**Hand-over note: tracked firefighting robot**

The customer is a petrochemical group with its own site fire brigades. They want a remote-controlled, battery-driven tracked robot that carries a water monitor and a pan-tilt camera close to burning tanks, so that no one has to stand there. They run and repair the machines themselves. With similar sites we expect 100 a year. It is a mid-price product: repair cost counts for more than the last saving in purchase.

**Moving**
- At least 1.2 m/s, turning on the spot, over gravel, hoses and rubble. Belly at least 100 mm clear when standing.
- Pulls 3.6 kN, for charged hoses.
- 30 minutes of driving at full power, from 48 V to suit their chargers.
- For gates and trailer: at most 1,050 mm wide, 1,950 mm long with the nozzle ahead, 1,450 mm high with it lowered, and 700 kg without water.

**Water**
- An outside pump feeds two hoses at the rear, through G 2 1/2 threads, at 10 bar. Wetted parts must stand 12 bar.
- At least 60 L/s, as a jet or as fog. The structure must take 3.6 kN of jet reaction.
- Aim at least 80° to each side, and from level to 70° up. They want full flow at every aim, without the robot tipping.
- The monitor must unbolt at a 4 inch class 150 flange (eight bolts on a 190.5 mm circle), which their spare monitors share.

**Seeing**
- Colour and thermal pictures all round, tilting 50° up and down, and gas readings.

**Safety and upkeep**
- If power fails or the stop is pressed, it stands still, keeps its aim and shuts off the water. The aim can then be changed by hand.
- Electrics and camera to IP65, in spray, soot and mud.
- Their own workshop changes tracks, wheels and battery. The battery must come out without opening a water joint.

**Design reasoning**

## What the brief loads onto the machine

At an estimated 620 kg the robot weighs 6.1 kN. Pulling 3.6 kN therefore needs a grip of 3.6 / 6.1 = 0.59. The jet pushes with the same 3.6 kN, but from the height of the nozzle, so tipping is the hardest case. The other loads are 12 bar in the waterway and blows from rubble on the running gear.

## Five choices that set the layout

| Question | Chosen | Alternative, and why it loses |
|---|---|---|
| Track motors | Along the hull, on right-angle reducers | Across the hull: two 262 mm motors need 524 mm before any reducer, and the hull is 504 mm wide inside |
| Main water pipe | Above the hull's lids | Through the hull: water joints among the electrics, in the way of the battery |
| Nozzle elevation | A ball on trunnions, with the jet through its centre | A side swivel: one pipe diameter of offset gives 3.6 kN × 0.089 m = 320 N m on the slew |
| Holding the aim | Worm gears | Spur gears with brakes: the brakes must be released before anyone can aim by hand |
| Track tension | Two springs in series | One spring: if soft it gives way in reverse, if stiff it strains the track all the time |

The battery lies in front and the motors at the rear, with a bulkhead between. The monitor stands over the front lid, and the camera behind it.

## Drive: 220 N m a side

A 12-tooth sprocket on a 60 mm pitch has a radius of 12 × 60 / 2π = 114.6 mm. Each 3 kW motor with a 25:1 reducer gives 220 N m, or 1.92 kN a side and 3.84 kN together. At 3,000 rpm the track runs at 2 rev/s × 0.72 m = 1.44 m/s.

Turning on the spot at a friction of 0.7 takes 0.7 × 6.1 × 0.841 / 4 = 0.90 kN m. Over the 722 mm between the tracks that is 1.24 kN a side. With the load only under the wheels, on average 292 mm from the middle, it is 1.73 kN. The motors can hold both.

The 16 N m motor brakes hold 16 × 25 / 0.1146 = 3.5 kN a side. The sprocket shaft runs in its own two 6209 bearings, so the reducer doesn't carry the track's pull.

## Rubble, and tracks that stay on in reverse

Each of the eight road wheels carries 760 N on a sprung swing arm. The spring begins to yield at 750 N and reaches 2,750 N after about 50 mm. All eight together then hold 22 kN, 3.6 times the weight.

In reverse the tight run goes round the front idler, which feels about 1.7 times that run's tension: at least 3.3 kN at rated torque. The take-up spring presses with only (140 − 105) × 65 = 2.3 kN. Behind it sits a caged recoil spring with (265 − 215) × 165 = 8.25 kN. Even twice the peak pull, 2 × 3.84 = 7.7 kN, doesn't move it. A blow does, by up to 28 mm, and the force then reaches 8.25 + 28 × 0.165 = 12.9 kN.

That puts about 500 MPa into the idler axle's 25 mm journal, so its 42CrMo4 bar is bought quenched and tempered, to yield at 650 MPa. The fillet about doubles the stress locally, so fatigue under repeated blows must be worked out.

## Water over the lids

Two inlets join in an 88.9 × 3 mm stainless pipe. At 12 bar its wall sees 1.2 × 88.9 / 6 = 18 MPa. The pipe stands on lugs beside the lids, and the lids slide out lengthwise beneath it. A butterfly valve between two grooved clamps closes on loss of power, in 6 s.

Two small cooling sprays branch off ahead of that valve, so they can also run while the nozzle is shut. After a stop they would run on, so each pipe has a spring-shut solenoid valve under the deck. Both coils hang on the water valve's supply, which then carries 1.3 + 2 × 8 / 24 = 2.0 A on a 3 A fuse, and they drop out with it.

The bore is 64 mm at the ball. The gap at the nozzle's baffle is narrower still, so most of the pressure is spent there. I estimate 73 L/s at 10 bar, with 8.3 bar left at the nozzle. The water leaves at √(2 × 830) = 41 m/s, and pushes with 73 × 41 = 3.0 kN. A sleeve with a 30 mm stroke gathers the water to a jet, or lets it fan out on rubber teeth.

## Aiming under pressure

The jet passes through both axes, so the motors work only against weight and friction.

| Axis | Needs | Has |
|---|---|---|
| Slew | Seal and bearing friction, to be measured | 64 N m, 24°/s, 48:1 worm |
| Elevation | 35 weight + 24 seat + 10 trunnions = 69 N m | 140 N m, 10°/s, 40:1 worm |
| Sleeve | O-ring friction and water, to be measured | 600 N |
| Camera pan and tilt | Seals and imbalance, to be measured | 8 N m each |

The worms' lead angle is 5°, so they hold while friction stays above about 0.09. Each has a hand knob. The slew's hollow spigot carries 3.6 × (993 − 802) = 690 N m at its lower bearing. On an 85/72 mm section that is 24 MPa.

## The low jet wants to tip it

The ball is 993 mm above the floor. A level 3.0 kN jet gives 3.0 kN m, against about 639 × 9.81 × 0.42 = 2.6 kN m about the rear road wheels, water included. It balances at about 8° of elevation; at the full 3.6 kN, at about 17° ahead and 20° to the side.

Ballast would eat into the 700 kg. Instead, the controller trims the water valve for pressure, aim and slope, and lowers the nozzle only once the riser's pressure sensor shows the drop. The price is less flow at low aim.

A sudden pressure rise outruns the valve, so powered fold-out legs that lock without power are needed behind and at both sides, down before the valve opens. On level ground the tipping line must then lie more than 3.6 × 0.993 / 6.27 = 0.57 m from the centre of gravity; the reach for slopes has to be worked out, and the legs must weigh less than the 80 kg in hand and rule out driving while the monitor runs. With them the jet can run full at every aim if the ground gives a grip of 3.6 / 6.27 = 0.57, to be tested in the wet.

## Camera

Two housings, 158 mm either side of the column, look past the 83 mm radius of the nozzle when it points ahead. One holds a zoom camera and one a thermal camera. A slip ring lets the head pan without end. The gas detector breathes through slots in the pedestal.

## Materials and processes at 100 a year

| Pieces | Material | Process, and what it asks |
|---|---|---|
| Hull | S355 where loaded, S235 elsewhere | Laser, brake, weld; lid faces milled after welding |
| Hood, deck | DC01, mostly 2 mm | Laser, brake, weld; flat facets |
| Side plates, pedestal | S235, mostly 3 mm | Laser, brake, weld |
| Wheels, hub caps | 6061-T6 | Turned |
| Pins, axles, worms | 42CrMo4 | Turned; worms hardened and ground |
| Elbow, ball outlet, skirt | A356 | Sand-cast with draft, then machined; too few for dies |
| Monitor base, barrel, sleeve | 6061-T6 | Turned, anodised |
| Pipework, camera head | 304 | Turned and welded |
| Ball seat | Acetal | Turned |
| Collar | PA12 | Printed; no tool |
| Bumper | EPDM | Moulded |

Tracks, motors, reducers, dampers, bearings, worm wheels, valves, cameras and battery are bought.

## Power and leads

The battery gives 48 V and 100 Ah. Converters make 24 V for monitor, valves and camera, and 12 V for controller and radios. Leads leave the hull through glands between the lids. The monitor's lead has a plug, and a slack loop under the skirt for the slew.

## Building and repairing

The hull is welded, machined and coated; then come drives, arms, wheels and tracks. Electrics and battery follow, then the pipework, and the lids slide in under it. The monitor is pressure-tested as a unit before it is bolted on.

For the battery, the hood comes off forward, the front lid slides out, and tray and battery lift out tilted. Each side plate has two screws. The caged recoil spring may be opened only in a press. The spring is slack only after 265 − 215 = 50 mm. A standard cage screw has 18 mm of thread, and would let go with (50 − 18) × 165 = 5.3 kN still behind it. So this one is specially made, with 60 mm of thread in a hole tapped to match, and holds until the spring is slack.

## Check against the brief

| Target | Verdict |
|---|---|
| 1.2 m/s; turn on the spot | Met: 1.44 m/s; 1.24 to 1.73 of 1.92 kN a side |
| Pull 3.6 kN | To be tested: 3.84 kN before rolling losses, more at peak; losses above 0.24 kN call for that peak, and how long the motors bear it must be worked out; needs a grip of 0.59 |
| 30 minutes | To be tested: 4.8 kWh / 7.5 kW (two 3 kW motors at 80% efficiency) = 38 min from the whole charge; electronics, lamps and the battery's reserve come off that |
| 1,050 × 1,950 × 1,450 mm | To be checked with the legs folded: 939 × 1,735 × 1,296 mm without them, antennas included |
| 700 kg | To be weighed with the legs: 620 kg estimated without them |
| Belly 100 mm clear | Met standing: 120 mm; about 70 with all wheels at their stops |
| Gravel, hoses, rubble | To be tested |
| G 2 1/2 inlets; 4 inch flange | Met: two G 2 1/2 threads; eight M16 bolts on a 190.5 mm circle |
| 12 bar; IP65 | To be tested |
| 60 L/s, jet and fog | To be tested: 73 L/s estimated |
| 3.6 kN reaction | Met at the slew spigot: 24 MPa, or 72 with a threefold notch, where even 304 stainless yields only at 210; whole mount to be tested |
| Aim 80° aside, 0 to 70° up | Met: 90°, 0 to 80° |
| Full flow at every aim | Missed until the legs are fitted: low jets are trimmed; then grip to be tested |
| No tipping | Missed until the legs are fitted, then to be tested; trimming is no guard against a sudden pressure rise |
| Pictures, 50° tilt, gas | Tilt and gas met: 60°, six-gas detector. All round still open: the pan is endless, but a raised or turned nozzle can hide part of the view ahead; the hidden angle must be worked out, and a colour and a thermal camera added at the front, as a column that looks over the raised nozzle would break the 1,450 mm limit |
| Power loss | To be tested: brakes, worms and water valve act, and springs shut the valves of the two cooling sprays, which leaves a stopped robot uncooled; holding under vibration, and turning the gearmotors back by hand, are still to be tried |
| Tracks and wheels changed in their workshop | To be tested: the idler sets back 30 mm, which frees about 50 mm of track |
| Battery without opening a water joint | Met: tilted 40°, it takes 215 of the 280 mm between the pipe's bend and the hatch's front edge |
| Close to burning tanks | Not shown: the customer must name the radiant heat; then the temperatures of battery, seals and tracks must be worked out, sprayed and after a stop, with the motors' own 7.5 − 6 = 1.5 kW in the hull |
| Remote control; their 48 V chargers | Radio range between tanks to be tested; the chargers' plug and voltage to be asked for (the socket takes 58 V, 30 A) |
| Mid price, cheap repair | Not costed: purchase and spares are still to be priced |

Two more weak spots. A blow that uses the whole recoil puts 12.9 × 51.5 / 77 = 8.6 kN on the idler's outer bearing, above its 7.8 kN static rating, so it must be inspected afterwards. Before release it must give way to a larger one, such as a 6305 (11.6 kN), in a wider hub. The ball seat can follow the ball by only about 1 mm, which leaves little for wear: the wear rate must be measured, and the seat given more travel if it falls short.

The model that follows still lacks the legs, the front cameras and the larger idler bearings. I won't release it until they are in.

design.py (build123d, millimetres) builds the pieces and their assembly, and ends with product, the parts list, where each made piece names the folder of its shop programs. Its other words: bodies: what moves as one, the first standing still; joins: how the copies of a body hold; joints: a tree, each at 0 in the pose drawn; stops: copies that meet at the end of a range; loops: pins that close a linkage; couples: gears, screws, belts and cables; followers: pushed along until they touch; rolls: how it runs on the floor; springs: their two ends; cables: drawn only; order: each copy with the way it comes from, and how far; show: about six seconds of the product at work; along: threaded on before the wire is fixed; carries: the load of its use; yearly: how many are made in a year; spec: the ratings, loads, sizes and flows of such a product; drives: what moves each axis; tools: tool points with their payload. Part 1 of 6:

FILE: design.py
"""Tracked firefighting robot: a skid-steered carrier with a remote water monitor and a pan-tilt camera."""

import math

from build123d import *


# ---- Hull: x forward, y left, z up
HULL_Y, HULL_SIDE_T, BELLY_T, FRAME_T = 260, 8, 6, 15
HULL_REAR, HULL_NOSE, HULL_BOTTOM, HULL_TOP = -610, 650, 120, 450
HULL_IN, FLOOR_Z, FRAME_Z = HULL_Y - HULL_SIDE_T, HULL_BOTTOM + BELLY_T, HULL_TOP - FRAME_T
HULL_OUTLINE = [(HULL_REAR, FRAME_Z), (HULL_REAR, 170), (-540, HULL_BOTTOM), (590, HULL_BOTTOM), (HULL_NOSE, 350), (HULL_NOSE, FRAME_Z)]
BULKHEAD_X, BULKHEAD_T = -20, 6
GASKET_T, GASKET_GAP = 2, 1.6  # free and fitted
LID_X, LID_SIZE, HATCH_SIZE, HATCH_R, LID_T = (-305, 345), (586, 472), (522, 410), 12, 6
LID_PITCH, LID_ROW, LAND_Y, LAND_Z = 93, 222, 238, HULL_TOP - 1  # the lids lie on a land that is faced after welding
LID_CORD, CORD_GROOVE, CORD_OUT = 5, (6.6, 3.9), 7  # the seal's cord, its groove, and how far that lies outside the hatch
LID_HOLES = [(k * LID_PITCH, s * LID_ROW) for s in (-1, 1) for k in range(-3, 4)] + [(k * LID_PITCH, y) for k in (-3, 3) for y in (-75, 75)]
LID_Z = LAND_Z + LID_T
GLAND_X, GLAND_FIRST, GLAND_PITCH = 8, 95, 26
GLANDS = {name: side * (GLAND_FIRST + k * GLAND_PITCH) for side, names in ((-1, ("beacon", "monitor", "stop", "right antenna", "sensor", "right lamp")),
                                                                           (1, ("video", "camera", "gas", "left antenna", "valve", "left lamp"))) for k, name in enumerate(names)}
PANEL_Z, CHARGE_Y, PANEL_THREAD = 385, 130, 24  # isolator and charging socket in the rear wall
ISOLATOR, ISOLATOR_STUDS, ISOLATOR_SCREWS = (60, 50), [(-15, 0), (15, 0)], [(x, y) for x in (-32, 32) for y in (-32, 32)]
BRACKET_X, BRACKET_Z, BRACKET_T = (-376, 70, 145, 440), 497, 6

# ---- Running gear
TRACK_Y, TRACK_W, CARCASS_T, LUG_H, HORN_H, TRACK_LINKS = 361, 150, 20, 12, 18, 51
SPROCKET_AT, SPROCKET_TEETH, TRACK_PITCH, CORD_DEPTH, SPROCKET_T = (-530, 266), 12, 60, 6, 20
SPROCKET_R = SPROCKET_TEETH * TRACK_PITCH / math.tau - CORD_DEPTH
WHEEL_X, WHEEL_D = (-406, -148, 178, 435), 136
WHEEL_WAIST = 60  # the sprocket's teeth pass between the rear wheel's rims when it has risen to its stop
WHEEL_Z = WHEEL_D / 2 + CARCASS_T + LUG_H
IDLER_AT, IDLER_D = (587, 297), 204
ROLLER_X, ROLLER_Z, ROLLER_D = (-150, 130), 402, 96
ARM_T, ARM_OUT, ARM_LIFT = 20, 285, 22.5  # 50 mm at the wheel
ARM_WHEEL, ARM_PIN = (-120, -65), (-94, 20)  # from the pivot of a trailing arm
ARM_WAYS = (1, 1, -1, -1)  # the rear two arms trail and the front two lead, which keeps pivots and springs clear of track and idler
DAMPER_L, DAMPER_LEAN, DAMPER_W, DAMPER_BUSH = 180, 24, 20, (16, 18, 15)
DAMPER_TOP = (ARM_PIN[0] + DAMPER_L * math.sin(math.radians(DAMPER_LEAN)), ARM_PIN[1] + DAMPER_L * math.cos(math.radians(DAMPER_LEAN)))
PIVOTS = [(x - way * ARM_WHEEL[0], WHEEL_Z - ARM_WHEEL[1]) for x, way in zip(WHEEL_X, ARM_WAYS)]
DAMPER_PINS, DAMPER_POSTS = ([(x + way * u, z + v) for (x, z), way in zip(PIVOTS, ARM_WAYS)] for u, v in (ARM_PIN, DAMPER_TOP))
SPRING_WIRE, SPRING_D, SPRING_RATE, SPRING_FITTED, SPRING_FREE, SPRING_SEAT = 8, 52, 80, 120, 132, 35  # 750 N at the wheel, rising evenly to 2750 N at the stop
HUB_IN, HUB_FACE, HUB_OUT, HUB_GROOVE = 13, 133, 139, (48, 104)  # along a wheel's axle, from the arm
HUB_SHOULDER, AXLE_END, AXLE_SEAT, AXLE_HEAD, BEARING_EDGE = 17, 136, 36, (42, 3), 1
WHEEL_HUB, ROLLER_HUB = ((25, 52, 15), 94, 20), ((20, 47, 14), 99, 16)  # bearing (6205, 6204), the outer one's place, and the nut
TAIL_KEY, KEY_PLAY = {20: 10, 12: 6}, 0.1  # the hexagon key (ISO 2936) that holds a stub against its nut; the socket is as deep as it is wide
CAP_LARGE, CAP_SMALL = (92, 66), (68, 57)  # diameter, screw circle
SLIDE_X, SLIDE_HALF, SLIDE_T, SLIDE_RIB, SLIDE_FLANGE, STRIP_T = (-125, 57), 62, 25, 23, 15, 2  # the idler's sprung slide, about its axle
SLIDE_BOLTS, SLIDE_BUSH = [(x, y) for x in (-67, 8) for y in (-42, 42)], (20, 36, 5)
HEAD_RECESS = (AXLE_HEAD[0] + 1, 2, 0.5)  # takes the axle's head in the slide's back: diameter, depth, and the chamfer on its bore
IDLER_TRAVEL = (-30, 32)  # going back it frees 50 mm of track, for rubble and for fitting; going forward it takes up 58 mm
RECOIL, RECOIL_FREE, RECOIL_RATE = (48, 76, 215), 265, 165  # the idler's recoil spring; it is caged, so its preload doesn't stretch the track
TAKE_UP, TAKE_UP_FREE, TAKE_UP_RATE = (26, 40, 105), 140, 65  # the spring that tensions the track, inside the recoil spring
RECOIL_OUT, RECOIL_UP, RECOIL_SEAT, SEAT_TAIL, SPRING_GUIDE = TRACK_Y + 3 - HULL_Y, 23, 7, 12, (60, 40)  # both lie near the track's middle plane, clear of damper and post
CUP_GAP, CUP_FLOOR, CAGE_SHOULDER, CAGE_THREAD, CAGE_HEAD = 2, 12, 16, (12, 60), (24, 11, 8)  # the cup stands so far off the guide; the thread is longer than the recoil spring's preload travel
RECOIL_STROKE = -IDLER_TRAVEL[0] - CUP_GAP
IDLER_PAD_T, LUG_X, LUG_T, LUG_HALF, GUSSET, TENSION_THREAD = 20, 150, 20, 22, (130, 68, 10), 16
PUSH_ARM_X, PUSH_ARM_T, PUSH_ARM_HALF = -130, 25, SLIDE_RIB - 3
IDLER_PAD_X, SIDE_RIB_H = IDLER_AT[0] + SLIDE_BOLTS[0][0] - 25, 30
GUARD_Y, GUARD_T, GUARD_RIM, GUARD_CREASE_Z, GUARD_CREASE = 462, 3, 16, 245, 4  # the rim stands 10 clear of the track
GUARD_POSTS, NOTCH_X = [(-296, 267), (418, 267)], (-170, 123)
GUARD_OUTLINE = [(580, 128, 35), (611, 367, 60), (NOTCH_X[1] + 96, 403, 25), (NOTCH_X[1] + 48, 323, 60), (NOTCH_X[1] - 48, 323, 60), (NOTCH_X[1] - 96, 412, 25),
                 (NOTCH_X[0] + 84, 412, 25), (NOTCH_X[0] + 44, 323, 55), (NOTCH_X[0] - 48, 323, 60), (NOTCH_X[0] - 100, 404, 25), (-654, 350, 116), (-654, 128, 116)]

# ---- Track drives
MOTOR_Y, MOTOR_BOX, REDUCER_HALF, REDUCER_IN, DRIVE_RATIO = 160, 78, 68, 92, 25
DRIVE_BOLTS = [(61 * math.cos(math.radians(a)), 61 * math.sin(math.radians(a))) for a in (45, 135, 225, 315)]
MOTOR_BOLTS = [(72.5 * math.cos(math.radians(a)), 72.5 * math.sin(math.radians(a))) for a in (45, 135, 225, 315)]  # 130 flange: circle 145, spigot 110
DRIVE_BEARINGS, SPROCKET_BOLT_R, REDUCER_SPIGOT, HOUSING_SPIGOT = (0, 37), 44, -3, -7  # from the hull's outer face
DRIVE_BORE, HOUSING_CLIP, SHAFT_CLIP = 85.02, (86.8, 2, -3.4), (42.5, 1.75, 4.7)  # 85 H7; SB 85 and DIN 471 45: groove, thickness, width
DRIVE_GROOVE = (103, 4, 2.3)  # for the O-ring in the housing's flange: middle, width, depth
HUB_SEAT, HUB_NOSE, DRIVE_SEAT = (DRIVE_BEARINGS[1] + 19, 125), (55, 75), 96.4

# ---- Covers: the sizes are those of the inner faces
SKIN, SKIN_R, COVER_Y = 2, 2, 276
HOOD_Z, HOOD_Y, HOOD_NOSE, HOOD_BOTTOM, HOOD_SLOPE = 678, 366, 656, 444, 0.62
HOOD_SHOULDER_X, HOOD_BROW, HOOD_CHEEK_Z, HOOD_TIP = 335, (431, 270), 567, (-340, 593, 628)
HOOD_WING = (566, 502)
LAMP_Y, LAMP_Z, LAMP_D, COWL_R, COWL_ARC = 186, 544, 128, 80, 70
LAMP_SCREWS = [(57 * math.cos(math.radians(a)), 57 * math.sin(math.radians(a))) for a in (200, 270, 340)]
DECK_Z, DECK_FRONT, DECK_KNEE, DECK_END, DECK_BOTTOM = 684, 125, -75, -500, 464
WELL_Z, WELL_Y, WELL_FRONT = 604, 180, (-4, 12)
TAIL, TAIL_TAPER = [(-560, WELL_Z), (-685, 630), (-725, 588), (-610, DECK_BOTTOM)], 0.25
WHIP_AT, BEACON_X = (-530, 240), -395
BUTTON_AT = (-485, 130)  # the stop button stands on the deck, behind the beacon
BEACON_SCREWS = [(x, y) for x in (-50, 50) for y in (-50, 50)]
PLUG_L, PLUG_Z, PLUG_SCREWS = 80, 13, [(0, -18), (0, 18)]  # parts the monitor's lead, on the right leg
CLIP_ANGLE, CLIP_Z, CLIP_LOOP = -57, 669, (12, 5.5)  # holds the monitor's lead on the rim of the riser's flange

# ---- Waterway
PIPE_D, PIPE_T, PIPE_Z, BEND_R = 88.9, 3, 520, 114.3  # DN80
FORK_X, FORK_ANGLE, FORK_STEM, FORK_LEG = -625, 30, 60, 100
INLET_THREAD = (75.2, 2.309)  # G2 1/2
THROTTLE_L, THROTTLE_D, THROTTLE_BOX = 116, 110, ((-33, 33), (-66, 66), (72, 156))  # the water valve, and its actuator
PIPE_GROOVE, GROOVED_BORE, GROOVED_L, GROOVED_GAP = (84.9, 15.9, 8), 78, 30, 2  # ISO 6182-12, DN80: the groove's diameter, its distance from the end, and its width
COUPLING, COUPLING_GASKET, COUPLING_BOLT_Y, COUPLING_EAR, COUPLING_SLIT = (116, 48), (105, 26), 69, 14, 2
STAND_X, LEG_HALF, STAND_LUG_Y, STAND_LUG_T, STAND_BOLT_Z = LID_X[1] - LID_PITCH, 82, 240, 12, 490
STAND_BOLTS, SADDLE_X, SADDLE_T, SADDLE_BOLT = [(x, STAND_BOLT_Z) for x in (-64, 64)], -552, 6, (250, 482)
SENSOR_Z, SENSOR_BOSS, SENSOR_L = 648, (20, 14), 56
SPRAY_AT, SPRAY_D, SPRAY_TOP, SPRAY_R, SPRAY_SLANT = (28, 220), 16, 850, 40, 26
SPRAY_CUT, SPRAY_GAP, SPRAY_SOCKET, SPRAY_COIL = 600, 36, 14, ((12, 58), (-15, 15), (0, 36))  # a valve fills the gap in each spray pipe, under the deck
FLANGE_D, FLANGE_Z, FLANGE_T, LEG_T = 229, 682, 20, 12  # 4 inch, class 150
FLANGE_HOLES = [(95.25 * math.cos(math.radians(22.5 + 45 * k)), 95.25 * math.sin(math.radians(22.5 + 45 * k))) for k in range(8)]

# ---- Monitor
MONITOR_X, SLEW, SLEW_LIMIT, ELEVATION = 258, 22, 92, 37
ELEVATION_ENDS, CRADLE_D = (0, 80), 96  # a cradle in the socket's mouth stops the outlet's neck just past each end
SKIRT_D, SKIRT_LIP, SKIRT_Z, FOOT_Z, FOOT_D, SWIVEL_D = 190, (195, 13), 724, 798, 158, 146
SLEW_BEARINGS, SLEW_WORM_Z, SPIGOT_TOP, SPIGOT_D, SLEW_NUT, SLEW_SEAL = (802, 870), 856, 923, 95, (110, 16), (95, 120, 12)
SPIGOT_BORE, SLEW_KEY = 72, (25, 6, 3.9, 2.2)  # DIN 6885-3: length, height, depth in the shaft and in the hub
SWIVEL_SEAL, SWIVEL_SEALS, SWIVEL_BORE, DRAIN_Z, WEEP_ANGLE, WEEP_FALL = (80, 87.5, 3.2), (903.5, 916), 80.3, (909, 913.5), 130, 15
CAP_Z, SKIRT_SCREWS, SKIRT_SCREW_AT, SKIRT_WAY, SKIRT_T, SKIRT_DRAFT = 782, (45, 135), (SKIRT_LIP[0] / 2, 791), 84, 4, 1.2
STOP_R, STOP_Z, STOP_PIN, NECK_D = 70, 765, (10, 40), 122
FOOT_SCREWS = [(72 * math.cos(math.radians(22.5 + 45 * k)), 72 * math.sin(math.radians(22.5 + 45 * k))) for k in range(8)]
BEND_Z, ELBOW_R, ELBOW_D, SOCKET_ANGLE, SOCKET_RUN = 880, 100, 136, 35, 54
_C, _S = math.cos(math.radians(SOCKET_ANGLE)), math.sin(math.radians(SOCKET_ANGLE))
BALL_AT = (ELBOW_R * (1 - _S) + SOCKET_RUN * _C, 0, BEND_Z + ELBOW_R * _C + SOCKET_RUN * _S)
BALL_D, BORE_D, SOCKET_D, SOCKET_MOUTH, PAD_Y = 126, 64, 164, 30, 85
BELL_Z, BELL_R, BELL_TILT = -40, 30, 5  # the ball's inlet: where it begins to flare, on what radius, and how far it is turned upward
SEAT_D, SEAT_HEAD, SEAT_Z = 124, 130, (-42, -26, -14.5)  # tail, head, and the heights of back, step and lip
SEAT_WAY = (112, 116)  # the seat's bore at its back, and where it meets the ball
SEAT_RELIEF = 2.5  # chamfer round the seat's lip, which lets it pass the trunnions' shanks as it follows the ball
PIN_BUSH, SHAFT_BUSH, SHAFT_SEAL, TRUNNION_SQUARE = (25, 28, 25), (28, 32, 20), (28, 35, 4), 21
CASE_SCREWS, CASE_DOWELS = [(x, z) for x in (-23, 23) for z in (-32, 10)], [(-23, -11), (23, -11)]
PIN_SCREWS = [(-18.5, 0), (18.5, 0)]
WORM_MODULE, WORM_D, SLEW_TEETH, ELEVATION_TEETH, WORM_WHEEL_W, WORM_HUB, WORM_BACKLASH = 2.5, 29, 48, 40, 20, 14, 0.25
WORM_ANGLE = math.degrees(math.asin(WORM_MODULE / WORM_D))
WORM_LEAD = math.pi * WORM_MODULE / math.cos(math.radians(WORM_ANGLE))
SLEW_CENTRES, ELEVATION_CENTRES = ((z * WORM_LEAD / math.pi + WORM_D) / 2 for z in (SLEW_TEETH, ELEVATION_TEETH))
WORM_BOX, WORM_BEARING, CASE_Y, CASE_WORM_Y = (-52, 62), 33, 131, 109
GEARMOTOR_SCREWS = [(x, y) for x in (-30, 30) for y in (-14, 14)]
CASE_ROOM, CASE_LID_T, CASE_LID_SCREWS, CASE_NIPPLE = 109, 5, [(x, y) for x in (-41, 41) for y in (-41, 41)], (-72, 0)
TRUNNION_HEX, LID_BUSH = 24, (18, 20, 10)
GAUGE_ANGLE, NIPPLE_AT, NOZZLE_CLIP_AT, NOZZLE_PLUG_L = 42, (240, -21), (47, 108), 70
NECK_END, OUTLET_END, BARREL_END, SLEEVE_Z, BUMPER_Z, SLEEVE_STROKE = 205, 230, 458, (342, 496), (412, 510), 30  # along the jet, from the ball's centre
ACTUATOR_CLOCK, ACTUATOR_R, ACTUATOR_Z, ACTUATOR_LUG = -32, 92, (268, 362), 402

# ---- Pedestal and camera
CAMERA_X, PEDESTAL, PEDESTAL_T, PEDESTAL_TOP, PLATE_T = -160, (232, 226), 3, 850, 6
PEDESTAL_Z, BRIDGE_T, PEDESTAL_TOP_T = WELL_Z + SKIN + PLATE_T, 4, 10
PEDESTAL_SCREWS = [(x, y) for x in (-128, 128) for y in (-128, 128)]
SLOT_SIZE, SLOT_Z, SLOT_PITCH = (170, 12), 657, 32
HEAD_SCREWS = [(x, y) for x in (-63.5, 63.5) for y in (-63.5, 63.5)]
BASE_D, BASE_Z, COLUMN_D, COLUMN_Z, COLUMN_FLOOR = 160, (864, 945), 138, (947, 1252), 1000
BASE_SCREWS = [(75, 0), (0, 75), (-75, 0), (0, -75)]
PAN_BEARINGS, SPINDLE_SCREWS = (935, 971), [(x, y) for x in (-15, 15) for y in (-15, 15)]
GEAR_TEETH, PINION_TEETH, STEPPER_L = 70, 20, 50  # module 1
GEAR_CENTRES = (GEAR_TEETH + PINION_TEETH) / 2
STEPPER_SCREWS = [(x, y) for x in (-15.5, 15.5) for y in (-15.5, 15.5)]  # NEMA 17
TILT_Z, TILT_BEARING, TILT_MOTOR_Y, TILT_LIMIT, TILT_HALF = 1113, 56, -45, 62, 100
TILT_HUB, TILT_CLIP = (58, 62, 52), (49.5, 1.75, -4.4)  # spigot, shoulder and inner end; DIN 472 47: groove, thickness, width
DOG_POINT, BOSS_SCREWS, BOSS_SCREW_Y, GEAR_SCREW_Z = {6: (4, 3), 8: (5.5, 4)}, (-45, 45), 86, -6  # ISO 4028; the bosses' screws stand either side of straight down
TILT_BRACKET_SCREWS = [(-34, -33), (34, -33)]
DRIVER_X, DRIVER_Z, DRIVER_BRACKET_SCREWS = 40, (1194, 1058), [(54, -12), (54, 12)]  # the head's driver and its network switch
HOUSING_Y, HOUSING_D, HOUSING_X, HOUSING_THREAD = 158, 130, (-144, 110), (124, 1.5)
BEZEL_T, BEZEL_CIRCLE, BEZEL_SINK, BEZEL_RING = 13, 114, 5, (104, 14)
SHIELD_R, SHIELD_ARC, SHIELD_TURN, SHIELD_BOSSES, BOSS_H, SPOT_X = 72, 80, 12, (-100, 60), 6.6, 44
SLED_SCREWS, MODULE_SCREWS, SPOT_STUD = [(-14, -43), (14, -43)], (40, 100), 6

# ---- Electrics
BATTERY, BATTERY_X, PAD_T, PAD_GAP, STOP_T = (480, 310, 215), 328, 6, 5, 10
STRAP_X, STRAP_T, STRAP_W, RAIL_Y, RAIL_T, MOUNT_Y, MOUNT_H = (168, 488), 6, 40, 188, 12, 80, 10
STRAP_Z = FLOOR_Z + BATTERY[2] + 2 * PAD_GAP
TRAY, TRAY_T = (500, 390), 6
TRAY_Z = STRAP_Z + STRAP_T + MOUNT_H + TRAY_T
# name: length, width, height, and its place on the tray, or (y, z) on the bulkhead
TRAY_UNITS = {"Main controller": ((150, 100, 45), (-135, 0)), "Converter 24 V": ((140, 76, 35), (-155, -150)), "Converter 12 V": ((70, 56, 28), (-15, -150)),
              "Network switch": ((90, 60, 28), (-15, 145)), "Data radio": ((100, 64, 26), (-170, 155)), "Video radio": ((110, 70, 30), (140, 152)),
              "Monitor driver": ((110, 70, 30), (125, -150)), "Main fuse": ((80, 36, 36), (194, -40)), "Fuse block": ((70, 44, 36), (194, 25)), "Minus bar": ((60, 24, 20), (150, 101))}
BULKHEAD_UNITS = {"Motor controller": ((180, 130, 60), [(-135, 290), (135, 290)]), "Contactor": ((64, 60, 70), [(0, 300)])}
BULKHEAD_WAYS = [(-30, 400), (30, 400)]
BOARD, BOARD_AT, BOARD_POST = (170, 110), (48, -10), 8
BOARD_PLUGS = {name: (x, side * 47) for side, row in ((-1, dict(monitor=-60, sleeve=17, lamps=44, beacon=62)), (1, dict(supply=-66, camera=-48, valve=-31, sensors=-14, control=35))) for name, x in row.items()}
BOARD_HOLES = [(x, y) for x in (-79, 0, 79) for y in (-49, 49)]
FAN_X, FAN_Z, FAN_SCREWS = -175, 215, [(x, y) for x in (-52.5, 52.5) for y in (-52.5, 52.5)]
GAS_DETECTOR, GAS_AT = (110, 70, 90), (30, 0)

RING_LEAD = (2.2, 3)  # an O-ring's lead-in of 20 degrees: so much wider, and so long
PITCH = {3: 0.5, 4: 0.7, 5: 0.8, 6: 1, 8: 1.25, 10: 1.5, 12: 1.75, 16: 2, 20: 2.5}
CLEAR = {3: 3.4, 4: 4.5, 5: 5.5, 6: 6.6, 8: 9, 10: 11, 12: 13.5, 16: 18}
SIDES = (-1, 1)
ON = (Align.CENTER, Align.CENTER, Align.MIN)


# ================================================================ Features
HOLES = []  # the hole table of the piece in hand


def with_holes(make):
    """A piece and its table of drilled, reamed and tapped holes."""
    HOLES.clear()
    return make(), list(HOLES)


def face(origin, normal, x=None):
    return Plane(origin, x_dir=x or ((0, 1, 0) if abs(normal[0]) > 0.99 else (1, 0, 0)), z_dir=normal)


def top(z):
    return Plane.XY.offset(z)


def bottom(z):
    return face((0, 0, z), (0, 0, -1))


def polar(r, angle):
    return r * math.cos(math.radians(angle)), r * math.sin(math.radians(angle))


def circle_of(d, count, start=0):
    return [polar(d / 2, start + 360 * k / count) for k in range(count)]


def turned(profile, plane=Plane.XY, mode=Mode.ADD):
    """Revolves (diameter, z) corners about the plane's normal; a third number chamfers that corner."""
    corners, points = [Vector(p[0] / 2, p[1]) for p in profile], []
    for k, p in enumerate(profile):
        sides = (corners[k - 1], corners[(k + 1) % len(corners)])
        points += [corners[k] + (q - corners[k]).normalized() * p[2] for q in sides] if len(p) > 2 else [corners[k]]
    with BuildSketch(Plane(plane.origin, x_dir=plane.x_dir, z_dir=-plane.y_dir)) as half:
        Polygon(*points, align=None)
    revolve(half.sketch, Axis(plane.origin, plane.z_dir), mode=mode)


def mouth(d, z, way=1, lead=1):
    """The corners that end a bore at z with a lead-in; way points out of the bore."""
    return [(d, z - way * lead), (d + 2 * lead, z), (0, z)]


def blend(d, z, radius):
    """Rounds the turned corner at that diameter and height."""
    fillet(edges().filter_by(GeomType.CIRCLE).sort_by_distance((0, d / 2, z))[0], radius)


def clip_groove(d, clip, z, way):
    """The corners of a circlip's groove in the diameter d, from its loaded flank at z along way."""
    groove, back = clip[0], z + way * (clip[1] + 0.1)
    return [(d, z), (groove, z), (groove, back), (d, back)]


def rod(d, z0, z1, plane=Plane.XY, at=((0, 0),), mode=Mode.ADD):
    with Locations(plane.offset(z0)), Locations(*at):
        Cylinder(d / 2, z1 - z0, align=ON, mode=mode)


def block(x, y, z, plane=Plane.XY, radius=0, mode=Mode.ADD):
    """A block between the given limits, with rounded upright edges."""
    with BuildSketch(plane.offset(z[0])) as base, Locations((sum(x) / 2, sum(y) / 2)):
        RectangleRounded(x[1] - x[0], y[1] - y[0], radius) if radius else Rectangle(x[1] - x[0], y[1] - y[0])
    extrude(base.sketch, z[1] - z[0], dir=plane.z_dir, mode=mode)


def slot(length, width, z0, z1, plane=Plane.XY, at=((0, 0),), angle=0, mode=Mode.SUBTRACT):
    with BuildSketch(plane.offset(z0)) as outline, Locations(*at):
        SlotOverall(length, width, rotation=angle)
    extrude(outline.sketch, z1 - z0, dir=plane.z_dir, mode=mode)


def rounded(corners):
    """A flat face through (x, y) corners; a third number rounds that corner."""
    with BuildSketch() as outline:
        Polygon(*[p[:2] for p in corners], align=None)
        for x, y, *radius in corners:
            if radius:
                fillet(outline.vertices().sort_by_distance((x, y, 0))[0], radius[0])
    return outline.sketch.face()


def prism(corners, z0, z1, plane=Plane.XY, mode=Mode.ADD):
    extrude(plane.offset(z0) * rounded(corners), z1 - z0, dir=plane.z_dir, mode=mode)


def drilled(plane, at, d, depth, tap=False, pitch=None, blind=False, ream=False):
    """Holes into the plane. A blind one ends in the drill's point, three pitches under its thread or 1 under its reamed length."""
    pitch = (pitch or PITCH[d]) if tap else 0
    core, deep = d - pitch - 0.3 * ream, depth + (3 * pitch + ream) * blind
    shape = [(0, 0), (d, 0), (d, -depth), *([(core, -depth), (core, -deep)] if blind and core < d else []), (0, -deep - (0.2 if ream else 0.3) * core * blind)]
    with BuildPart(mode=Mode.PRIVATE) as hole:
        turned(shape)
    with Locations(plane), Locations(*at):
        add(hole.part, mode=Mode.SUBTRACT)
    HOLES.extend(dict(at=plane.from_local_coords(p), along=-plane.z_dir, d=d, depth=depth, pitch=pitch, blind=blind, ream=ream) for p in at)


def tapped(plane, at, d, depth, pitch=None, blind=True):
    drilled(plane, at, d, depth, True, pitch, blind)


def folded(facets, t, r):
    """Sheet through flat facets, each given by the corners of its inner face. A facet is bent from the first earlier one that shares an edge; other shared edges are seams."""
    facets = [[Vector(p) for p in f] for f in facets]
    normals = [sum((a.cross(b) for a, b in zip(f, f[1:] + f[:1])), Vector()).normalized() for f in facets]
    sheets, bends = [list(f) for f in facets], []

    def trim(k, a, inward, by):
        kept, depth = [], lambda p: (p - a).dot(inward) - by
        for p, q in zip(sheets[k], sheets[k][1:] + sheets[k][:1]):
            kept += [p] * (depth(p) >= 0) + ([p + (q - p) * (depth(p) / (depth(p) - depth(q)))] if depth(p) * depth(q) < 0 else [])
        sheets[k] = kept

    for j, child in enumerate(facets):
        shared = [(i, a, b) for i, f in enumerate(facets[:j]) for a, b in zip(f, f[1:] + f[:1]) if all(any((p - q).length < 1e-6 for q in child) for p in (a, b))]
        for count, (i, a, b) in enumerate(shared):
            along = (b - a).normalized()
            if not any((p - b).length + (q - a).length < 1e-6 for p, q in zip(facets[j], facets[j][1:] + facets[j][:1])):
                facets[j], normals[j] = facets[j][::-1], -normals[j]
            angle = math.atan2(normals[i].cross(normals[j]).dot(along), normals[i].dot(normals[j]))
            radius = r if angle > 0 else -r - t
            back = 0.3 if count else radius * math.tan(angle / 2)
            trim(i, a, normals[i].cross(along), back)
            trim(j, a, along.cross(normals[j]), back)
            bends += [(i, j, a, along, angle, radius, back)] * (not count)
    solids = [Solid.extrude(Face(Wire.make_polygon(s)), n * t) for s, n in zip(sheets, normals)]
    for i, j, a, along, angle, radius, back in bends:
        ends = [[(p - a).dot(along) for p in sheets[k] if abs((p - a).cross(along).length - back) < 1e-6] for k in (i, j)]
        start = a + normals[i].cross(along) * back
        p, q = start + along * max(map(min, ends)), start + along * min(map(max, ends))
        strip = Face(Wire.make_polygon([p, q, q + normals[i] * t, p + normals[i] * t]))
        solids.append(Solid.revolve(strip, abs(math.degrees(angle)), Axis(start - normals[i] * radius, along if angle > 0 else -along)))
    add(solids[0].fuse(*solids[1:]) if bends else solids[0])


def strip(path, y0, y1, t, r):
    """A bent strip from y0 to y1 whose inner face follows (x, z) corners; the metal lies to the left of the way, seen from -y."""
    folded([[(a[0], y0, a[1]), (b[0], y0, b[1]), (b[0], y1, b[1]), (a[0], y1, a[1])] for a, b in zip(path, path[1:])], t, r)


def gear_face(module, teeth, backlash):
    """Involute teeth, 20 degrees, with a tooth on +x."""
    r, pressure = module * teeth / 2, math.radians(20)
    base, root, tip = r * math.cos(pressure), r - 1.25 * module, r + module
    involute = lambda a: math.tan(a) - a
    half = lambda at: math.degrees((math.pi / teeth - backlash / r) / 2 + involute(pressure) - involute(math.acos(min(base / at, 1))))
    low, edges = max(root, base), []
    for k in range(teeth):
        mid, step = 360 * k / teeth, 360 / teeth
        for s in SIDES:
            flank = [polar(at, mid + s * half(at)) for at in (low, (low + tip) / 2, tip)]
            edges += [Edge.make_three_point_arc(*flank)] + ([Edge.make_line(polar(root, mid + s * half(low)), flank[0])] if root < low else [])
        edges.append(Edge.make_three_point_arc(*(polar(tip, mid + s * half(tip)) for s in (-1, 0, 1))))
        edges.append(Edge.make_three_point_arc(*(polar(root, a) for a in (mid + half(low), mid + step / 2, mid + step - half(low)))))
    return Face(Wire(edges))


def keyway(d, z0, z1, width=12, depth=3.3):
    """In a hub, on +x (DIN 6885)."""
    block((0, d / 2 + depth), (-width / 2, width / 2), (z0, z1), mode=Mode.SUBTRACT)


def keyseat(d, z, length, width=12, depth=5):
    """In a shaft, on +x (DIN 6885)."""
    slot(length, width, d / 2 - depth, d, face((0, 0, z), (1, 0, 0), (0, 0, 1)))


# ================================================================ Standard parts
def hexagon(flats, z0, z1, mode=Mode.ADD):
    prism(circle_of(flats / math.cos(math.pi / 6), 6), z0, z1, mode=mode)


def make_screw(standard, d, length):
    """ISO 4762 cap screw, ISO 7380 button head, ISO 4017 hexagon bolt, or set screw: ISO 4026, or ISO 4028 with a dog point."""
    key, edge = {3: 2.5, 4: 3, 5: 4, 6: 5, 8: 6, 10: 8}.get(d), min(0.12 * d, 0.6)
    with BuildPart() as screw:
        if standard == "ISO4028":
            dog, long = DOG_POINT[d]
            turned([(0, 0), (d, 0), (d, long - length, edge), (dog - 0.02, long - length), (dog - 0.02, -length, 0.3), (0, -length)])
        else:
            turned([(0, 0), (d, 0), (d, -length, edge), (0, -length)])
        if standard == "ISO4762":
            head = {3: 5.5, 4: 7, 5: 8.5, 6: 10, 8: 13, 10: 16}[d]
            turned([(0, 0), (head, 0), (head, d, 0.08 * d), (0, d)])
            hexagon(key, 0.45 * d, d, Mode.SUBTRACT)
        elif standard == "ISO7380":
            head = {4: 7.6, 5: 9.5, 6: 10.5, 8: 14}[d]
            turned([(0, 0), (head, 0), (head, 0.08 * d), (0.9 * head, 0.22 * d), (0.48 * head, 0.55 * d), (0, 0.55 * d)])
            hexagon(0.62 * d, 0.2 * d, d, Mode.SUBTRACT)
        elif standard == "ISO4017":
            flats, high = {8: (13, 5.3), 10: (16, 6.4), 12: (18, 7.5), 16: (24, 10)}[d]
            hexagon(flats, 0, high)
        else:
            hexagon(d / 2, -0.5 * d, 0, Mode.SUBTRACT)
    return screw.part


def make_grease_nipple():
    """DIN 71412 A, M6."""
    with BuildPart() as nipple:
        turned([(0, -5.5), (6, -5.5, 0.6), (6, 3), (4, 5), (6.5, 7.5), (4, 10), (0, 10)])
        hexagon(7, 0, 3)
    return nipple.part


def make_dowel(d, length):
    """ISO 2338."""
    with BuildPart() as dowel:
        turned([(0, 0), (d, 0, d / 10), (d, length, d / 10), (0, length)])
    return dowel.part


def make_weld_nut():
    """DIN 929, M8."""
    with BuildPart() as nut:
        hexagon(14, 0, 6.5)
        tapped(top(6.5), [(0, 0)], 8, 6.5, blind=False)
    return nut.part


def make_nut(standard, d):
    """ISO 7040 nylon-insert nut or ISO 4035 thin nut."""
    flats, high, collar = {6: (10, 5.2, 7), 8: (13, 6.8, 9), 10: (16, 8.4, 11.4), 12: (18, 10.8, 14.4), 16: (24, 14.8, 19.6), 20: (30, 18, 24), 24: (36, 21.5, 28)}[d]
    with BuildPart() as nut:
        hexagon(flats, 0, high if standard == "ISO7040" else d / 2)
        if standard == "ISO7040":
            turned([(0, high), (0.94 * flats, high), (0.8 * flats, collar), (0, collar)])
        rod(d, 0, collar, mode=Mode.SUBTRACT)
    return nut.part


def make_ring(bore, outside, width):
    with BuildPart() as ring:
        turned([(bore, 0), (outside, 0), (outside, width), (bore, width)])
    return ring.part


def make_bearing_ring(bore, outside, width, inner, edge=0, ball=0):
    """edge breaks the bore's edges, where a shaft has a fillet. Where a ring floats, the row of balls that carries it is drawn, as one with the inner ring."""
    split, broken = bore + 0.32 * (outside - bore), [edge] * bool(edge)
    with BuildPart() as ring:
        if inner:
            turned([(bore, 0, *broken), (split, 0), (split, width), (bore, width, *broken)])
        else:
            add(make_ring(split + 0.6, outside, width))
        if ball:
            with Locations((0, 0, width / 2)):
                Torus((bore + outside) / 4, ball / 2 + (0 if inner else 0.1), mode=Mode.ADD if inner else Mode.SUBTRACT)
    return ring.part


def make_circlip(groove, t, width):
    """DIN 471 on a shaft, or, with a negative width, DIN 472 in a bore."""
    with BuildPart() as clip:
        add(make_ring(*sorted((groove, groove + 2 * width)), t))
        block((-groove, 0), sorted((-width / 2, width / 2)), (0, t), mode=Mode.SUBTRACT)
    return clip.part


def make_o_ring(bore, cord):
    with BuildPart() as ring:
        Torus((bore + cord) / 2, cord / 2)
    return ring.part


def make_key(length, high=8):
    with BuildPart() as key:
        slot(length - 0.2, 12, 0, high, mode=Mode.ADD)
    return key.part


def make_gland():
    with BuildPart() as gland:
        turned([(10.5, -8), (16, -8), (16, 0), (15.2, 0), (15.2, 5.5), (21.2, 5.5), (21.2, 19), (15.2, 25), (10.5, 25)])
        hexagon(19, 0, 3.5)
        rod(10.5, -8, 25, mode=Mode.SUBTRACT)
    return gland.part


def make_cable_clip():
    """DIN 3016, 8 x 12; the lead runs along x."""
    loop = face((0, *CLIP_LOOP), (1, 0, 0))
    with BuildPart() as clip:
        block((-6, 6), (-6, CLIP_LOOP[0]), (0, 1.5))
        rod(11, -6, 6, loop)
        rod(8, -6, 6, loop, mode=Mode.SUBTRACT)
        rod(CLEAR[4], 0, 1.5, mode=Mode.SUBTRACT)
    return clip.part


def make_lead_plug():
    """Plug and socket, mated, on the socket's foot; the lead runs along x."""
    half = PLUG_L / 2
    with BuildPart() as plug:
        turned([(0, -half), (14, -half), (20, -26), (20, -8), (24, -8, 1), (24, 8, 1), (20, 8), (20, 26), (14, half), (0, half)], face((0, 0, PLUG_Z), (1, 0, 0)))
        block((-6, 6), (-24, 24), (0, 3), radius=3)
        rod(CLEAR[4], 0, 3, at=PLUG_SCREWS, mode=Mode.SUBTRACT)
    return plug.part


def make_grommet(hole, bore, sheet, rim=4):
    with BuildPart() as grommet:
        turned([(bore, -sheet - 2), (hole + 1, -sheet - 2), (hole + 4, -sheet), (hole, -sheet), (hole, 0), (hole + 2 * rim, 0), (hole + 2 * rim - 4, 3), (bore, 3)])
    return grommet.part


# ================================================================ Hull
def ears(size):
    """The screw holes in the two mounting ears of a boxed unit."""
    return [(s * (size[0] / 2 + 7), 0) for s in SIDES]


def make_hull_side():
    with BuildPart() as side:
        prism(HULL_OUTLINE, 0, HULL_SIDE_T)
        rod(DRIVE_SEAT, 0, HULL_SIDE_T, at=[SPROCKET_AT], mode=Mode.SUBTRACT)
        rod(CLEAR[10], 0, HULL_SIDE_T, at=[(SPROCKET_AT[0] + x, SPROCKET_AT[1] + z) for x, z in DRIVE_BOLTS], mode=Mode.SUBTRACT)
        rod(CLEAR[12], 0, HULL_SIDE_T, at=[(IDLER_AT[0] + x, IDLER_AT[1] + z) for x, z in SLIDE_BOLTS], mode=Mode.SUBTRACT)
        drilled(top(HULL_SIDE_T), PIVOTS + DAMPER_POSTS + [(x, ROLLER_Z) for x in ROLLER_X], 20.2, HULL_SIDE_T)
        drilled(top(HULL_SIDE_T), GUARD_POSTS, 12.2, HULL_SIDE_T)
    return side.part


def inset(path, by):
    """An open path of (x, z) corners, moved to its left."""
    lefts = [Vector(a[1] - b[1], b[0] - a[0]).normalized() for a, b in zip(path, path[1:])]
    shifts = [(u + v) * (by / (1 + u.dot(v))) for u, v in zip(lefts[:1] + lefts, lefts + lefts[-1:])]
    return [(p[0] + s.X, p[1] + s.Y) for p, s in zip(path, shifts)]


REAR_WALL = face((HULL_REAR, 0, PANEL_Z), (-1, 0, 0))


def make_belly():
    """Rear wall, floor, glacis and nose in one plate."""
    with BuildPart() as belly:
        strip(inset(HULL_OUTLINE, BELLY_T)[::-1], -HULL_IN, HULL_IN, BELLY_T, 8)
        rod(ISOLATOR[0] + 1, -BELLY_T, 0, REAR_WALL, mode=Mode.SUBTRACT)
        tapped(REAR_WALL, ISOLATOR_SCREWS, 5, BELLY_T, blind=False)
        tapped(REAR_WALL, [(CHARGE_Y, 0)], PANEL_THREAD, BELLY_T, 1.5, blind=False)
    return belly.part


def hatch(out=0):
    """The outline that runs so far outside a hatch."""
    return rounded([(x * (HATCH_SIZE[0] / 2 + out), y * (HATCH_SIZE[1] / 2 + out), HATCH_R + out) for x, y in ((1, 1), (-1, 1), (-1, -1), (1, -1))])


def frame_blank():
    block((HULL_REAR, HULL_NOSE), (-HULL_Y, HULL_Y), (0, FRAME_T))
    for x in LID_X:
        extrude(Pos(x, 0) * hatch(), FRAME_T, dir=(0, 0, 1), mode=Mode.SUBTRACT)


def make_top_frame():
    """Each lid is screwed down metal to metal, so the groove alone sets the cord's squeeze at 22%. The screws' holes are blind."""
    (width, deep), land = CORD_GROOVE, LAND_Z - FRAME_Z
    groove = hatch(CORD_OUT + width / 2) - hatch(CORD_OUT - width / 2)
    with BuildPart() as frame:
        frame_blank()
        block((HULL_REAR, HULL_NOSE), (-LAND_Y, LAND_Y), (land, FRAME_T), mode=Mode.SUBTRACT)
        for x in LID_X:
            extrude(Pos(x, 0, land) * groove, deep, dir=(0, 0, -1), mode=Mode.SUBTRACT)
            tapped(top(land), [(x + u, v) for u, v in LID_HOLES], 6, 8)
        tapped(top(land), [(GLAND_X, y) for y in GLANDS.values()], 16, land, 1.5, blind=False)
    return frame.part


def make_bulkhead():
    """Drawn in y and z."""
    with BuildPart() as wall:
        half = [(HULL_IN - 62, FLOOR_Z), (HULL_IN - 62, FLOOR_Z + 78, 20), (HULL_IN, FLOOR_Z + 78), (HULL_IN, FRAME_Z)]  # notched for the pivots' nuts
        prism(half + [(-y, *rest) for y, *rest in half[::-1]], 0, BULKHEAD_T)
        rod(50, 0, BULKHEAD_T, at=BULKHEAD_WAYS, mode=Mode.SUBTRACT)
        tapped(top(BULKHEAD_T), [(y, z + u) for size, places in BULKHEAD_UNITS.values() for y, z in places for u, _ in ears(size)], 5, BULKHEAD_T, blind=False)
    return wall.part


def make_lid():
    """The waterway stands beside it, on the frame; so it slides out lengthwise under the pipe."""
    with BuildPart() as lid:
        block((-LID_SIZE[0] / 2, LID_SIZE[0] / 2), (-LID_SIZE[1] / 2, LID_SIZE[1] / 2), (0, LID_T), radius=14)
        rod(CLEAR[6], 0, LID_T, at=LID_HOLES, mode=Mode.SUBTRACT)
    return lid.part


def make_lid_gasket():
    """An endless round cord, drawn free; it is stretched a little, and hugs the groove's inner wall."""
    path = hatch(CORD_OUT - (CORD_GROOVE[0] - LID_CORD) / 2).outer_wire()
    with BuildPart() as gasket:
        with BuildSketch(Plane(path @ 0, z_dir=path % 0)) as cord:
            Circle(LID_CORD / 2)
        sweep(cord.sketch, path)
    return gasket.part


def make_stand_lug():
    """Drawn in x and z."""
    high = STAND_BOLT_Z + 18
    with BuildPart() as lug:
        prism([(-LEG_HALF, HULL_TOP), (LEG_HALF, HULL_TOP), (LEG_HALF, high, 10), (-LEG_HALF, high, 10)], 0, STAND_LUG_T)
        tapped(top(STAND_LUG_T), STAND_BOLTS, 12, STAND_LUG_T, blind=False)
    return lug.part


def make_saddle_lug():
    """Drawn in y and z, about its screw."""
    low = HULL_TOP - SADDLE_BOLT[1]
    with BuildPart() as lug:
        prism([(-10, low), (10, low), (10, 14, 6), (-10, 14, 6)], 0, STAND_LUG_T)
        tapped(top(STAND_LUG_T), [(0, 0)], 10, STAND_LUG_T, blind=False)
    return lug.part


def make_cover_bracket():
    """+x points out of the robot."""
    knee = COVER_Y - BRACKET_T
    with BuildPart() as bracket:
        strip([(knee, BRACKET_Z - HULL_TOP + 12), (knee, BRACKET_T), (240, BRACKET_T)], -20, 20, BRACKET_T, BRACKET_T)
        tapped(face((COVER_Y, 0, BRACKET_Z - HULL_TOP), (1, 0, 0)), [(0, 0)], 6, BRACKET_T, blind=False)
    return bracket.part


def make_battery_stop():
    with BuildPart() as stop:
        prism([(-100, 0), (100, 0), (100, 40, 8), (-100, 40, 8)], 0, STOP_T)
    return stop.part


def make_idler_pad():
    """Backs the hull's side behind the idler, and butts on the glacis; drawn in x and z."""
    (x0, z0), (x1, z1) = inset(HULL_OUTLINE, BELLY_T)[3:5]
    rear, low, high = IDLER_PAD_X, IDLER_AT[1] - SLIDE_HALF, IDLER_AT[1] + SLIDE_HALF
    with BuildPart() as pad:
        prism([(rear, high, 10), (rear, low, 10), *[(x0 + (x1 - x0) * (z - z0) / (z1 - z0), z) for z in (low, z1 - 6)], (x1 - 20, high)], 0, IDLER_PAD_T)
        tapped(top(IDLER_PAD_T), [(IDLER_AT[0] + x, IDLER_AT[1] + z) for x, z in SLIDE_BOLTS], 12, IDLER_PAD_T, blind=False)
    return pad.part


def make_strap_pad_block():
    with BuildPart() as pad:
        block((-25, 25), (-20, 20), (0, RAIL_T), radius=4)
        tapped(top(RAIL_T), [(0, 0)], 8, RAIL_T, blind=False)
    return pad.part


def make_tension_lug():
    with BuildPart() as lug:
        prism([(-LUG_HALF, 0), (LUG_HALF, 0), (LUG_HALF, RECOIL_OUT + LUG_HALF, 15), (-LUG_HALF, RECOIL_OUT + LUG_HALF, 15)], 0, LUG_T)
        tapped(top(LUG_T), [(0, RECOIL_OUT)], TENSION_THREAD, LUG_T, blind=False)
    return lug.part


def make_lug_gusset():
    length, high, t = GUSSET
    with BuildPart() as gusset:
        prism([(0, 0), (length, 0), (length, 10), (10, high), (0, high)], -t / 2, t / 2)
    return gusset.part


def make_side_rib():
    """Backs the hull's side behind the tension lug, from the idler's pad to the bulkhead. Its welds are left out beside the stubs' nuts."""
    with BuildPart() as rib:
        block((BULKHEAD_X + BULKHEAD_T, IDLER_PAD_X), (0, SIDE_RIB_H), (-HULL_SIDE_T / 2, HULL_SIDE_T / 2))
    return rib.part


def make_tow_eye():
    with BuildPart() as eye:
        prism([(0, -45), (85, -30, 28), (85, 30, 28), (0, 45)], 0, 15)
        rod(32, 0, 15, at=[(52, 0)], mode=Mode.SUBTRACT)
    return eye.part

# ================================================================ Running gear
def track_path():
    """The track's inner face, as (centre, radius, normal where it runs on, normal where it runs off) for each wheel, anticlockwise from the sprocket."""
    wheels = [(SPROCKET_AT, SPROCKET_R), ((WHEEL_X[0], WHEEL_Z), WHEEL_D / 2), ((WHEEL_X[-1], WHEEL_Z), WHEEL_D / 2), (IDLER_AT, IDLER_D / 2),
              ((ROLLER_X[1], ROLLER_Z), ROLLER_D / 2), ((ROLLER_X[0], ROLLER_Z), ROLLER_D / 2)]
    off = [math.degrees(math.atan2(b[1] - a[1], b[0] - a[0]) - math.acos((r - q) / math.dist(a, b))) for (a, r), (b, q) in zip(wheels, wheels[1:] + wheels[:1])]
    return [(Vector(c), r, off[k - 1], off[k - 1] + (off[k] - off[k - 1]) % 360) for k, (c, r) in enumerate(wheels)]


def track_loop(out):
    edges, path = [], track_path()
    for (c, r, on, off), (d, q, _, _) in zip(path, path[1:] + path[:1]):
        arc = [c + Vector(polar(r + out, a)) for a in (on, (on + off) / 2, off)]
        edges += [Edge.make_three_point_arc(*arc), Edge.make_line(arc[2], d + Vector(polar(q + out, off)))]
    return edges


def track_station(link):
    """The plane on the cords at that link: x along the track, y across it, z outward."""
    edges = track_loop(CORD_DEPTH)
    run = (link * sum(e.length for e in edges) / TRACK_LINKS + edges[0].length / 2) % sum(e.length for e in edges)
    for edge in edges:
        if run <= edge.length:
            along = edge.tangent_at(run / edge.length)
            return Plane(edge.position_at(run / edge.length), x_dir=along, z_dir=(along.Y, -along.X, 0))
        run -= edge.length


def make_track():
    """Rubber band on steel cores: a window for the sprocket and two guide horns at each link, and staggered lugs."""
    half, skin = TRACK_W / 2, CARCASS_T - CORD_DEPTH
    with BuildPart(mode=Mode.PRIVATE) as lug:
        prism([(-17, 14), (9, 14), (19, 40), (19, half), (-9, half), (-9, 52), (-21, 34)], skin - 5, skin + LUG_H)
    with BuildPart(mode=Mode.PRIVATE) as horns:
        for y in (-25, 13):
            prism([(-11, -CORD_DEPTH + 3), (11, -CORD_DEPTH + 3), (5, -CORD_DEPTH - HORN_H), (-5, -CORD_DEPTH - HORN_H)], y, y + 12, Plane.XZ)
    with BuildPart() as track:
        extrude(Face(Wire(track_loop(CARCASS_T)), [Wire(track_loop(0))]), half, both=True)
        with Locations(*[track_station(k) for k in range(TRACK_LINKS)]):
            Box(32, 24, 44, mode=Mode.SUBTRACT)
        add([track_station(k + 0.5) * horns.part for k in range(TRACK_LINKS)] + [track_station(k + 0.25) * lug.part for k in range(TRACK_LINKS)]
            + [track_station(k + 0.75) * (Rot(0, 0, 180) * lug.part) for k in range(TRACK_LINKS)])
        block((-700, 700), (-10, 0), (-half, half), mode=Mode.SUBTRACT)  # the lugs lie flat on the floor
    return track.part


def wheel(d, waist, dish, cap, hub):
    """Twin-rim wheel on two bearings; the track's horns run between the rims."""
    (_, seat, _), _, _ = hub
    turned([(seat - 6, HUB_IN), (d, HUB_IN, 2), (d, HUB_GROOVE[0]), (waist, HUB_GROOVE[0]), (waist, HUB_GROOVE[1]), (d, HUB_GROOVE[1]), (d, HUB_OUT, 3),
            (dish + 6, HUB_OUT), (dish, HUB_FACE), (seat - 0.02, HUB_FACE, 1), (seat - 0.02, HUB_SHOULDER), (seat - 6, HUB_SHOULDER)])
    tapped(top(HUB_FACE), circle_of(cap[1], 4, 45), 4, 11)


def make_road_wheel():
    with BuildPart() as part:
        wheel(WHEEL_D, WHEEL_WAIST, 102, CAP_LARGE, WHEEL_HUB)
    return part.part


def make_idler():
    with BuildPart() as part:
        wheel(IDLER_D, 100, 160, CAP_LARGE, WHEEL_HUB)
    return part.part


def make_carrier_roller():
    with BuildPart() as part:
        wheel(ROLLER_D, 56, 73, CAP_SMALL, ROLLER_HUB)
    return part.part


def hub_cap(d, screws, hub):
    """Its spigot holds the outer bearing in the wheel."""
    (_, seat, width), outer, _ = hub
    turned([(seat - 7, outer + width), (seat - 0.1, outer + width, 0.8), (seat - 0.1, HUB_FACE), (d, HUB_FACE), (d, HUB_FACE + 5, 1.5), (48, HUB_FACE + 5), (40, HUB_FACE + 9), (0, HUB_FACE + 9),
            (0, AXLE_END + 2), (32, AXLE_END + 2), (seat - 7, AXLE_END - 2)])
    drilled(top(HUB_FACE + 5), circle_of(screws, 4, 45), CLEAR[4], 5)


def make_hub_cap():
    with BuildPart() as cap:
        hub_cap(*CAP_LARGE, WHEEL_HUB)
    return cap.part


def make_roller_cap():
    with BuildPart() as cap:
        hub_cap(*CAP_SMALL, ROLLER_HUB)
    return cap.part


def bearing_spacer(hub):
    (bore, _, width), outer, _ = hub
    length = outer - HUB_SHOULDER - width
    turned([(bore + 1, 0), (bore + 7, 0, 0.5), (bore + 7, length, 0.5), (bore + 1, length)])


def make_wheel_spacer():
    with BuildPart() as spacer:
        bearing_spacer(WHEEL_HUB)
    return spacer.part


def make_roller_spacer():
    with BuildPart() as spacer:
        bearing_spacer(ROLLER_HUB)
    return spacer.part


def axle_thread(hub):
    """Where the nut's thread begins and ends."""
    (_, _, width), outer, nut = hub
    return outer + width - 1 + 2 * PITCH[nut], AXLE_END


def axle_nose(hub):
    """From the inner bearing's shoulder outward."""
    (bore, _, width), outer, nut = hub
    end, start, relief = outer + width - 1, axle_thread(hub)[0], nut - 1.5 * PITCH[nut]
    return [(bore + 7, HUB_SHOULDER), (bore, HUB_SHOULDER), (bore, end, 0.8), (relief, end), (relief, start), (nut, start), (nut, AXLE_END, 1.5), (0, AXLE_END)]


def tail_thread(d):
    """Where the thread of a stub's tail begins and ends; z = 0 is the hull's outer face."""
    return -HULL_SIDE_T - 1.3 * d - 1, -HULL_SIDE_T + 3 - 2 * PITCH[d]


def hull_tail(d):
    """The end of a stub that passes the hull's side and takes a nut inside."""
    (end, relief), pitch = tail_thread(d), PITCH[d]
    return [(0, end), (d, end, 0.7 * pitch), (d, relief), (d - 1.5 * pitch, relief), (d - 1.5 * pitch, relief + 2 * pitch), (d, relief + 2 * pitch), (d, 0)]


def tail_socket(d):
    """A hexagon socket in a stub's tail: a key in it holds the stub while a ring spanner turns the nut."""
    end, key = tail_thread(d)[0], TAIL_KEY[d]
    drilled(bottom(end), [(0, 0)], key + 0.2, key + 3, blind=True)
    hexagon(key + KEY_PLAY, end, end + key, Mode.SUBTRACT)


def make_axle():
    """Pressed through the arm from behind, up to its head. The bump stop's 2750 N give 46 MPa at the arm and 106 MPa at the journal's fillet."""
    (head, high), seat = AXLE_HEAD, AXLE_SEAT + 0.05
    with BuildPart() as axle:
        turned([(0, -ARM_T - high), (head, -ARM_T - high, 0.5), (head, -ARM_T), (seat, -ARM_T), (seat, 1), (32, 10), *axle_nose(WHEEL_HUB)])
        blend(WHEEL_HUB[0][0], HUB_SHOULDER, BEARING_EDGE)
    return axle.part


def make_idler_axle():
    """It bears twice the track's pull. Pressed through the slide from behind, up to its head, which runs between the two strips."""
    (head, high), seat, back = AXLE_HEAD, AXLE_SEAT + 0.07, HULL_Y + STRIP_T - ARM_OUT
    heel = back + HEAD_RECESS[1]
    with BuildPart() as axle:  # its bar is bought quenched and tempered, as 42CrMo4+QT, and listed as the plain grade
        turned([(0, heel - high), (head, heel - high, 0.5), (head, heel), (seat, heel), (seat, back + SLIDE_T + 1), (32, 10), *axle_nose(WHEEL_HUB)])
        blend(WHEEL_HUB[0][0], HUB_SHOULDER, BEARING_EDGE)
    return axle.part


def make_roller_stub():
    out = ARM_OUT - HULL_Y
    with BuildPart() as stub:
        turned([*hull_tail(20), (36, 0), (36, out, 1), (27, out), *[(d, z + out, *c) for d, z, *c in axle_nose(ROLLER_HUB)]])
        blend(ROLLER_HUB[0][0], out + HUB_SHOULDER, BEARING_EDGE)
        tail_socket(20)
    return stub.part


BUSH_Z = (ARM_OUT - ARM_T - 1 - HULL_Y, 44)  # from the hull's outer face
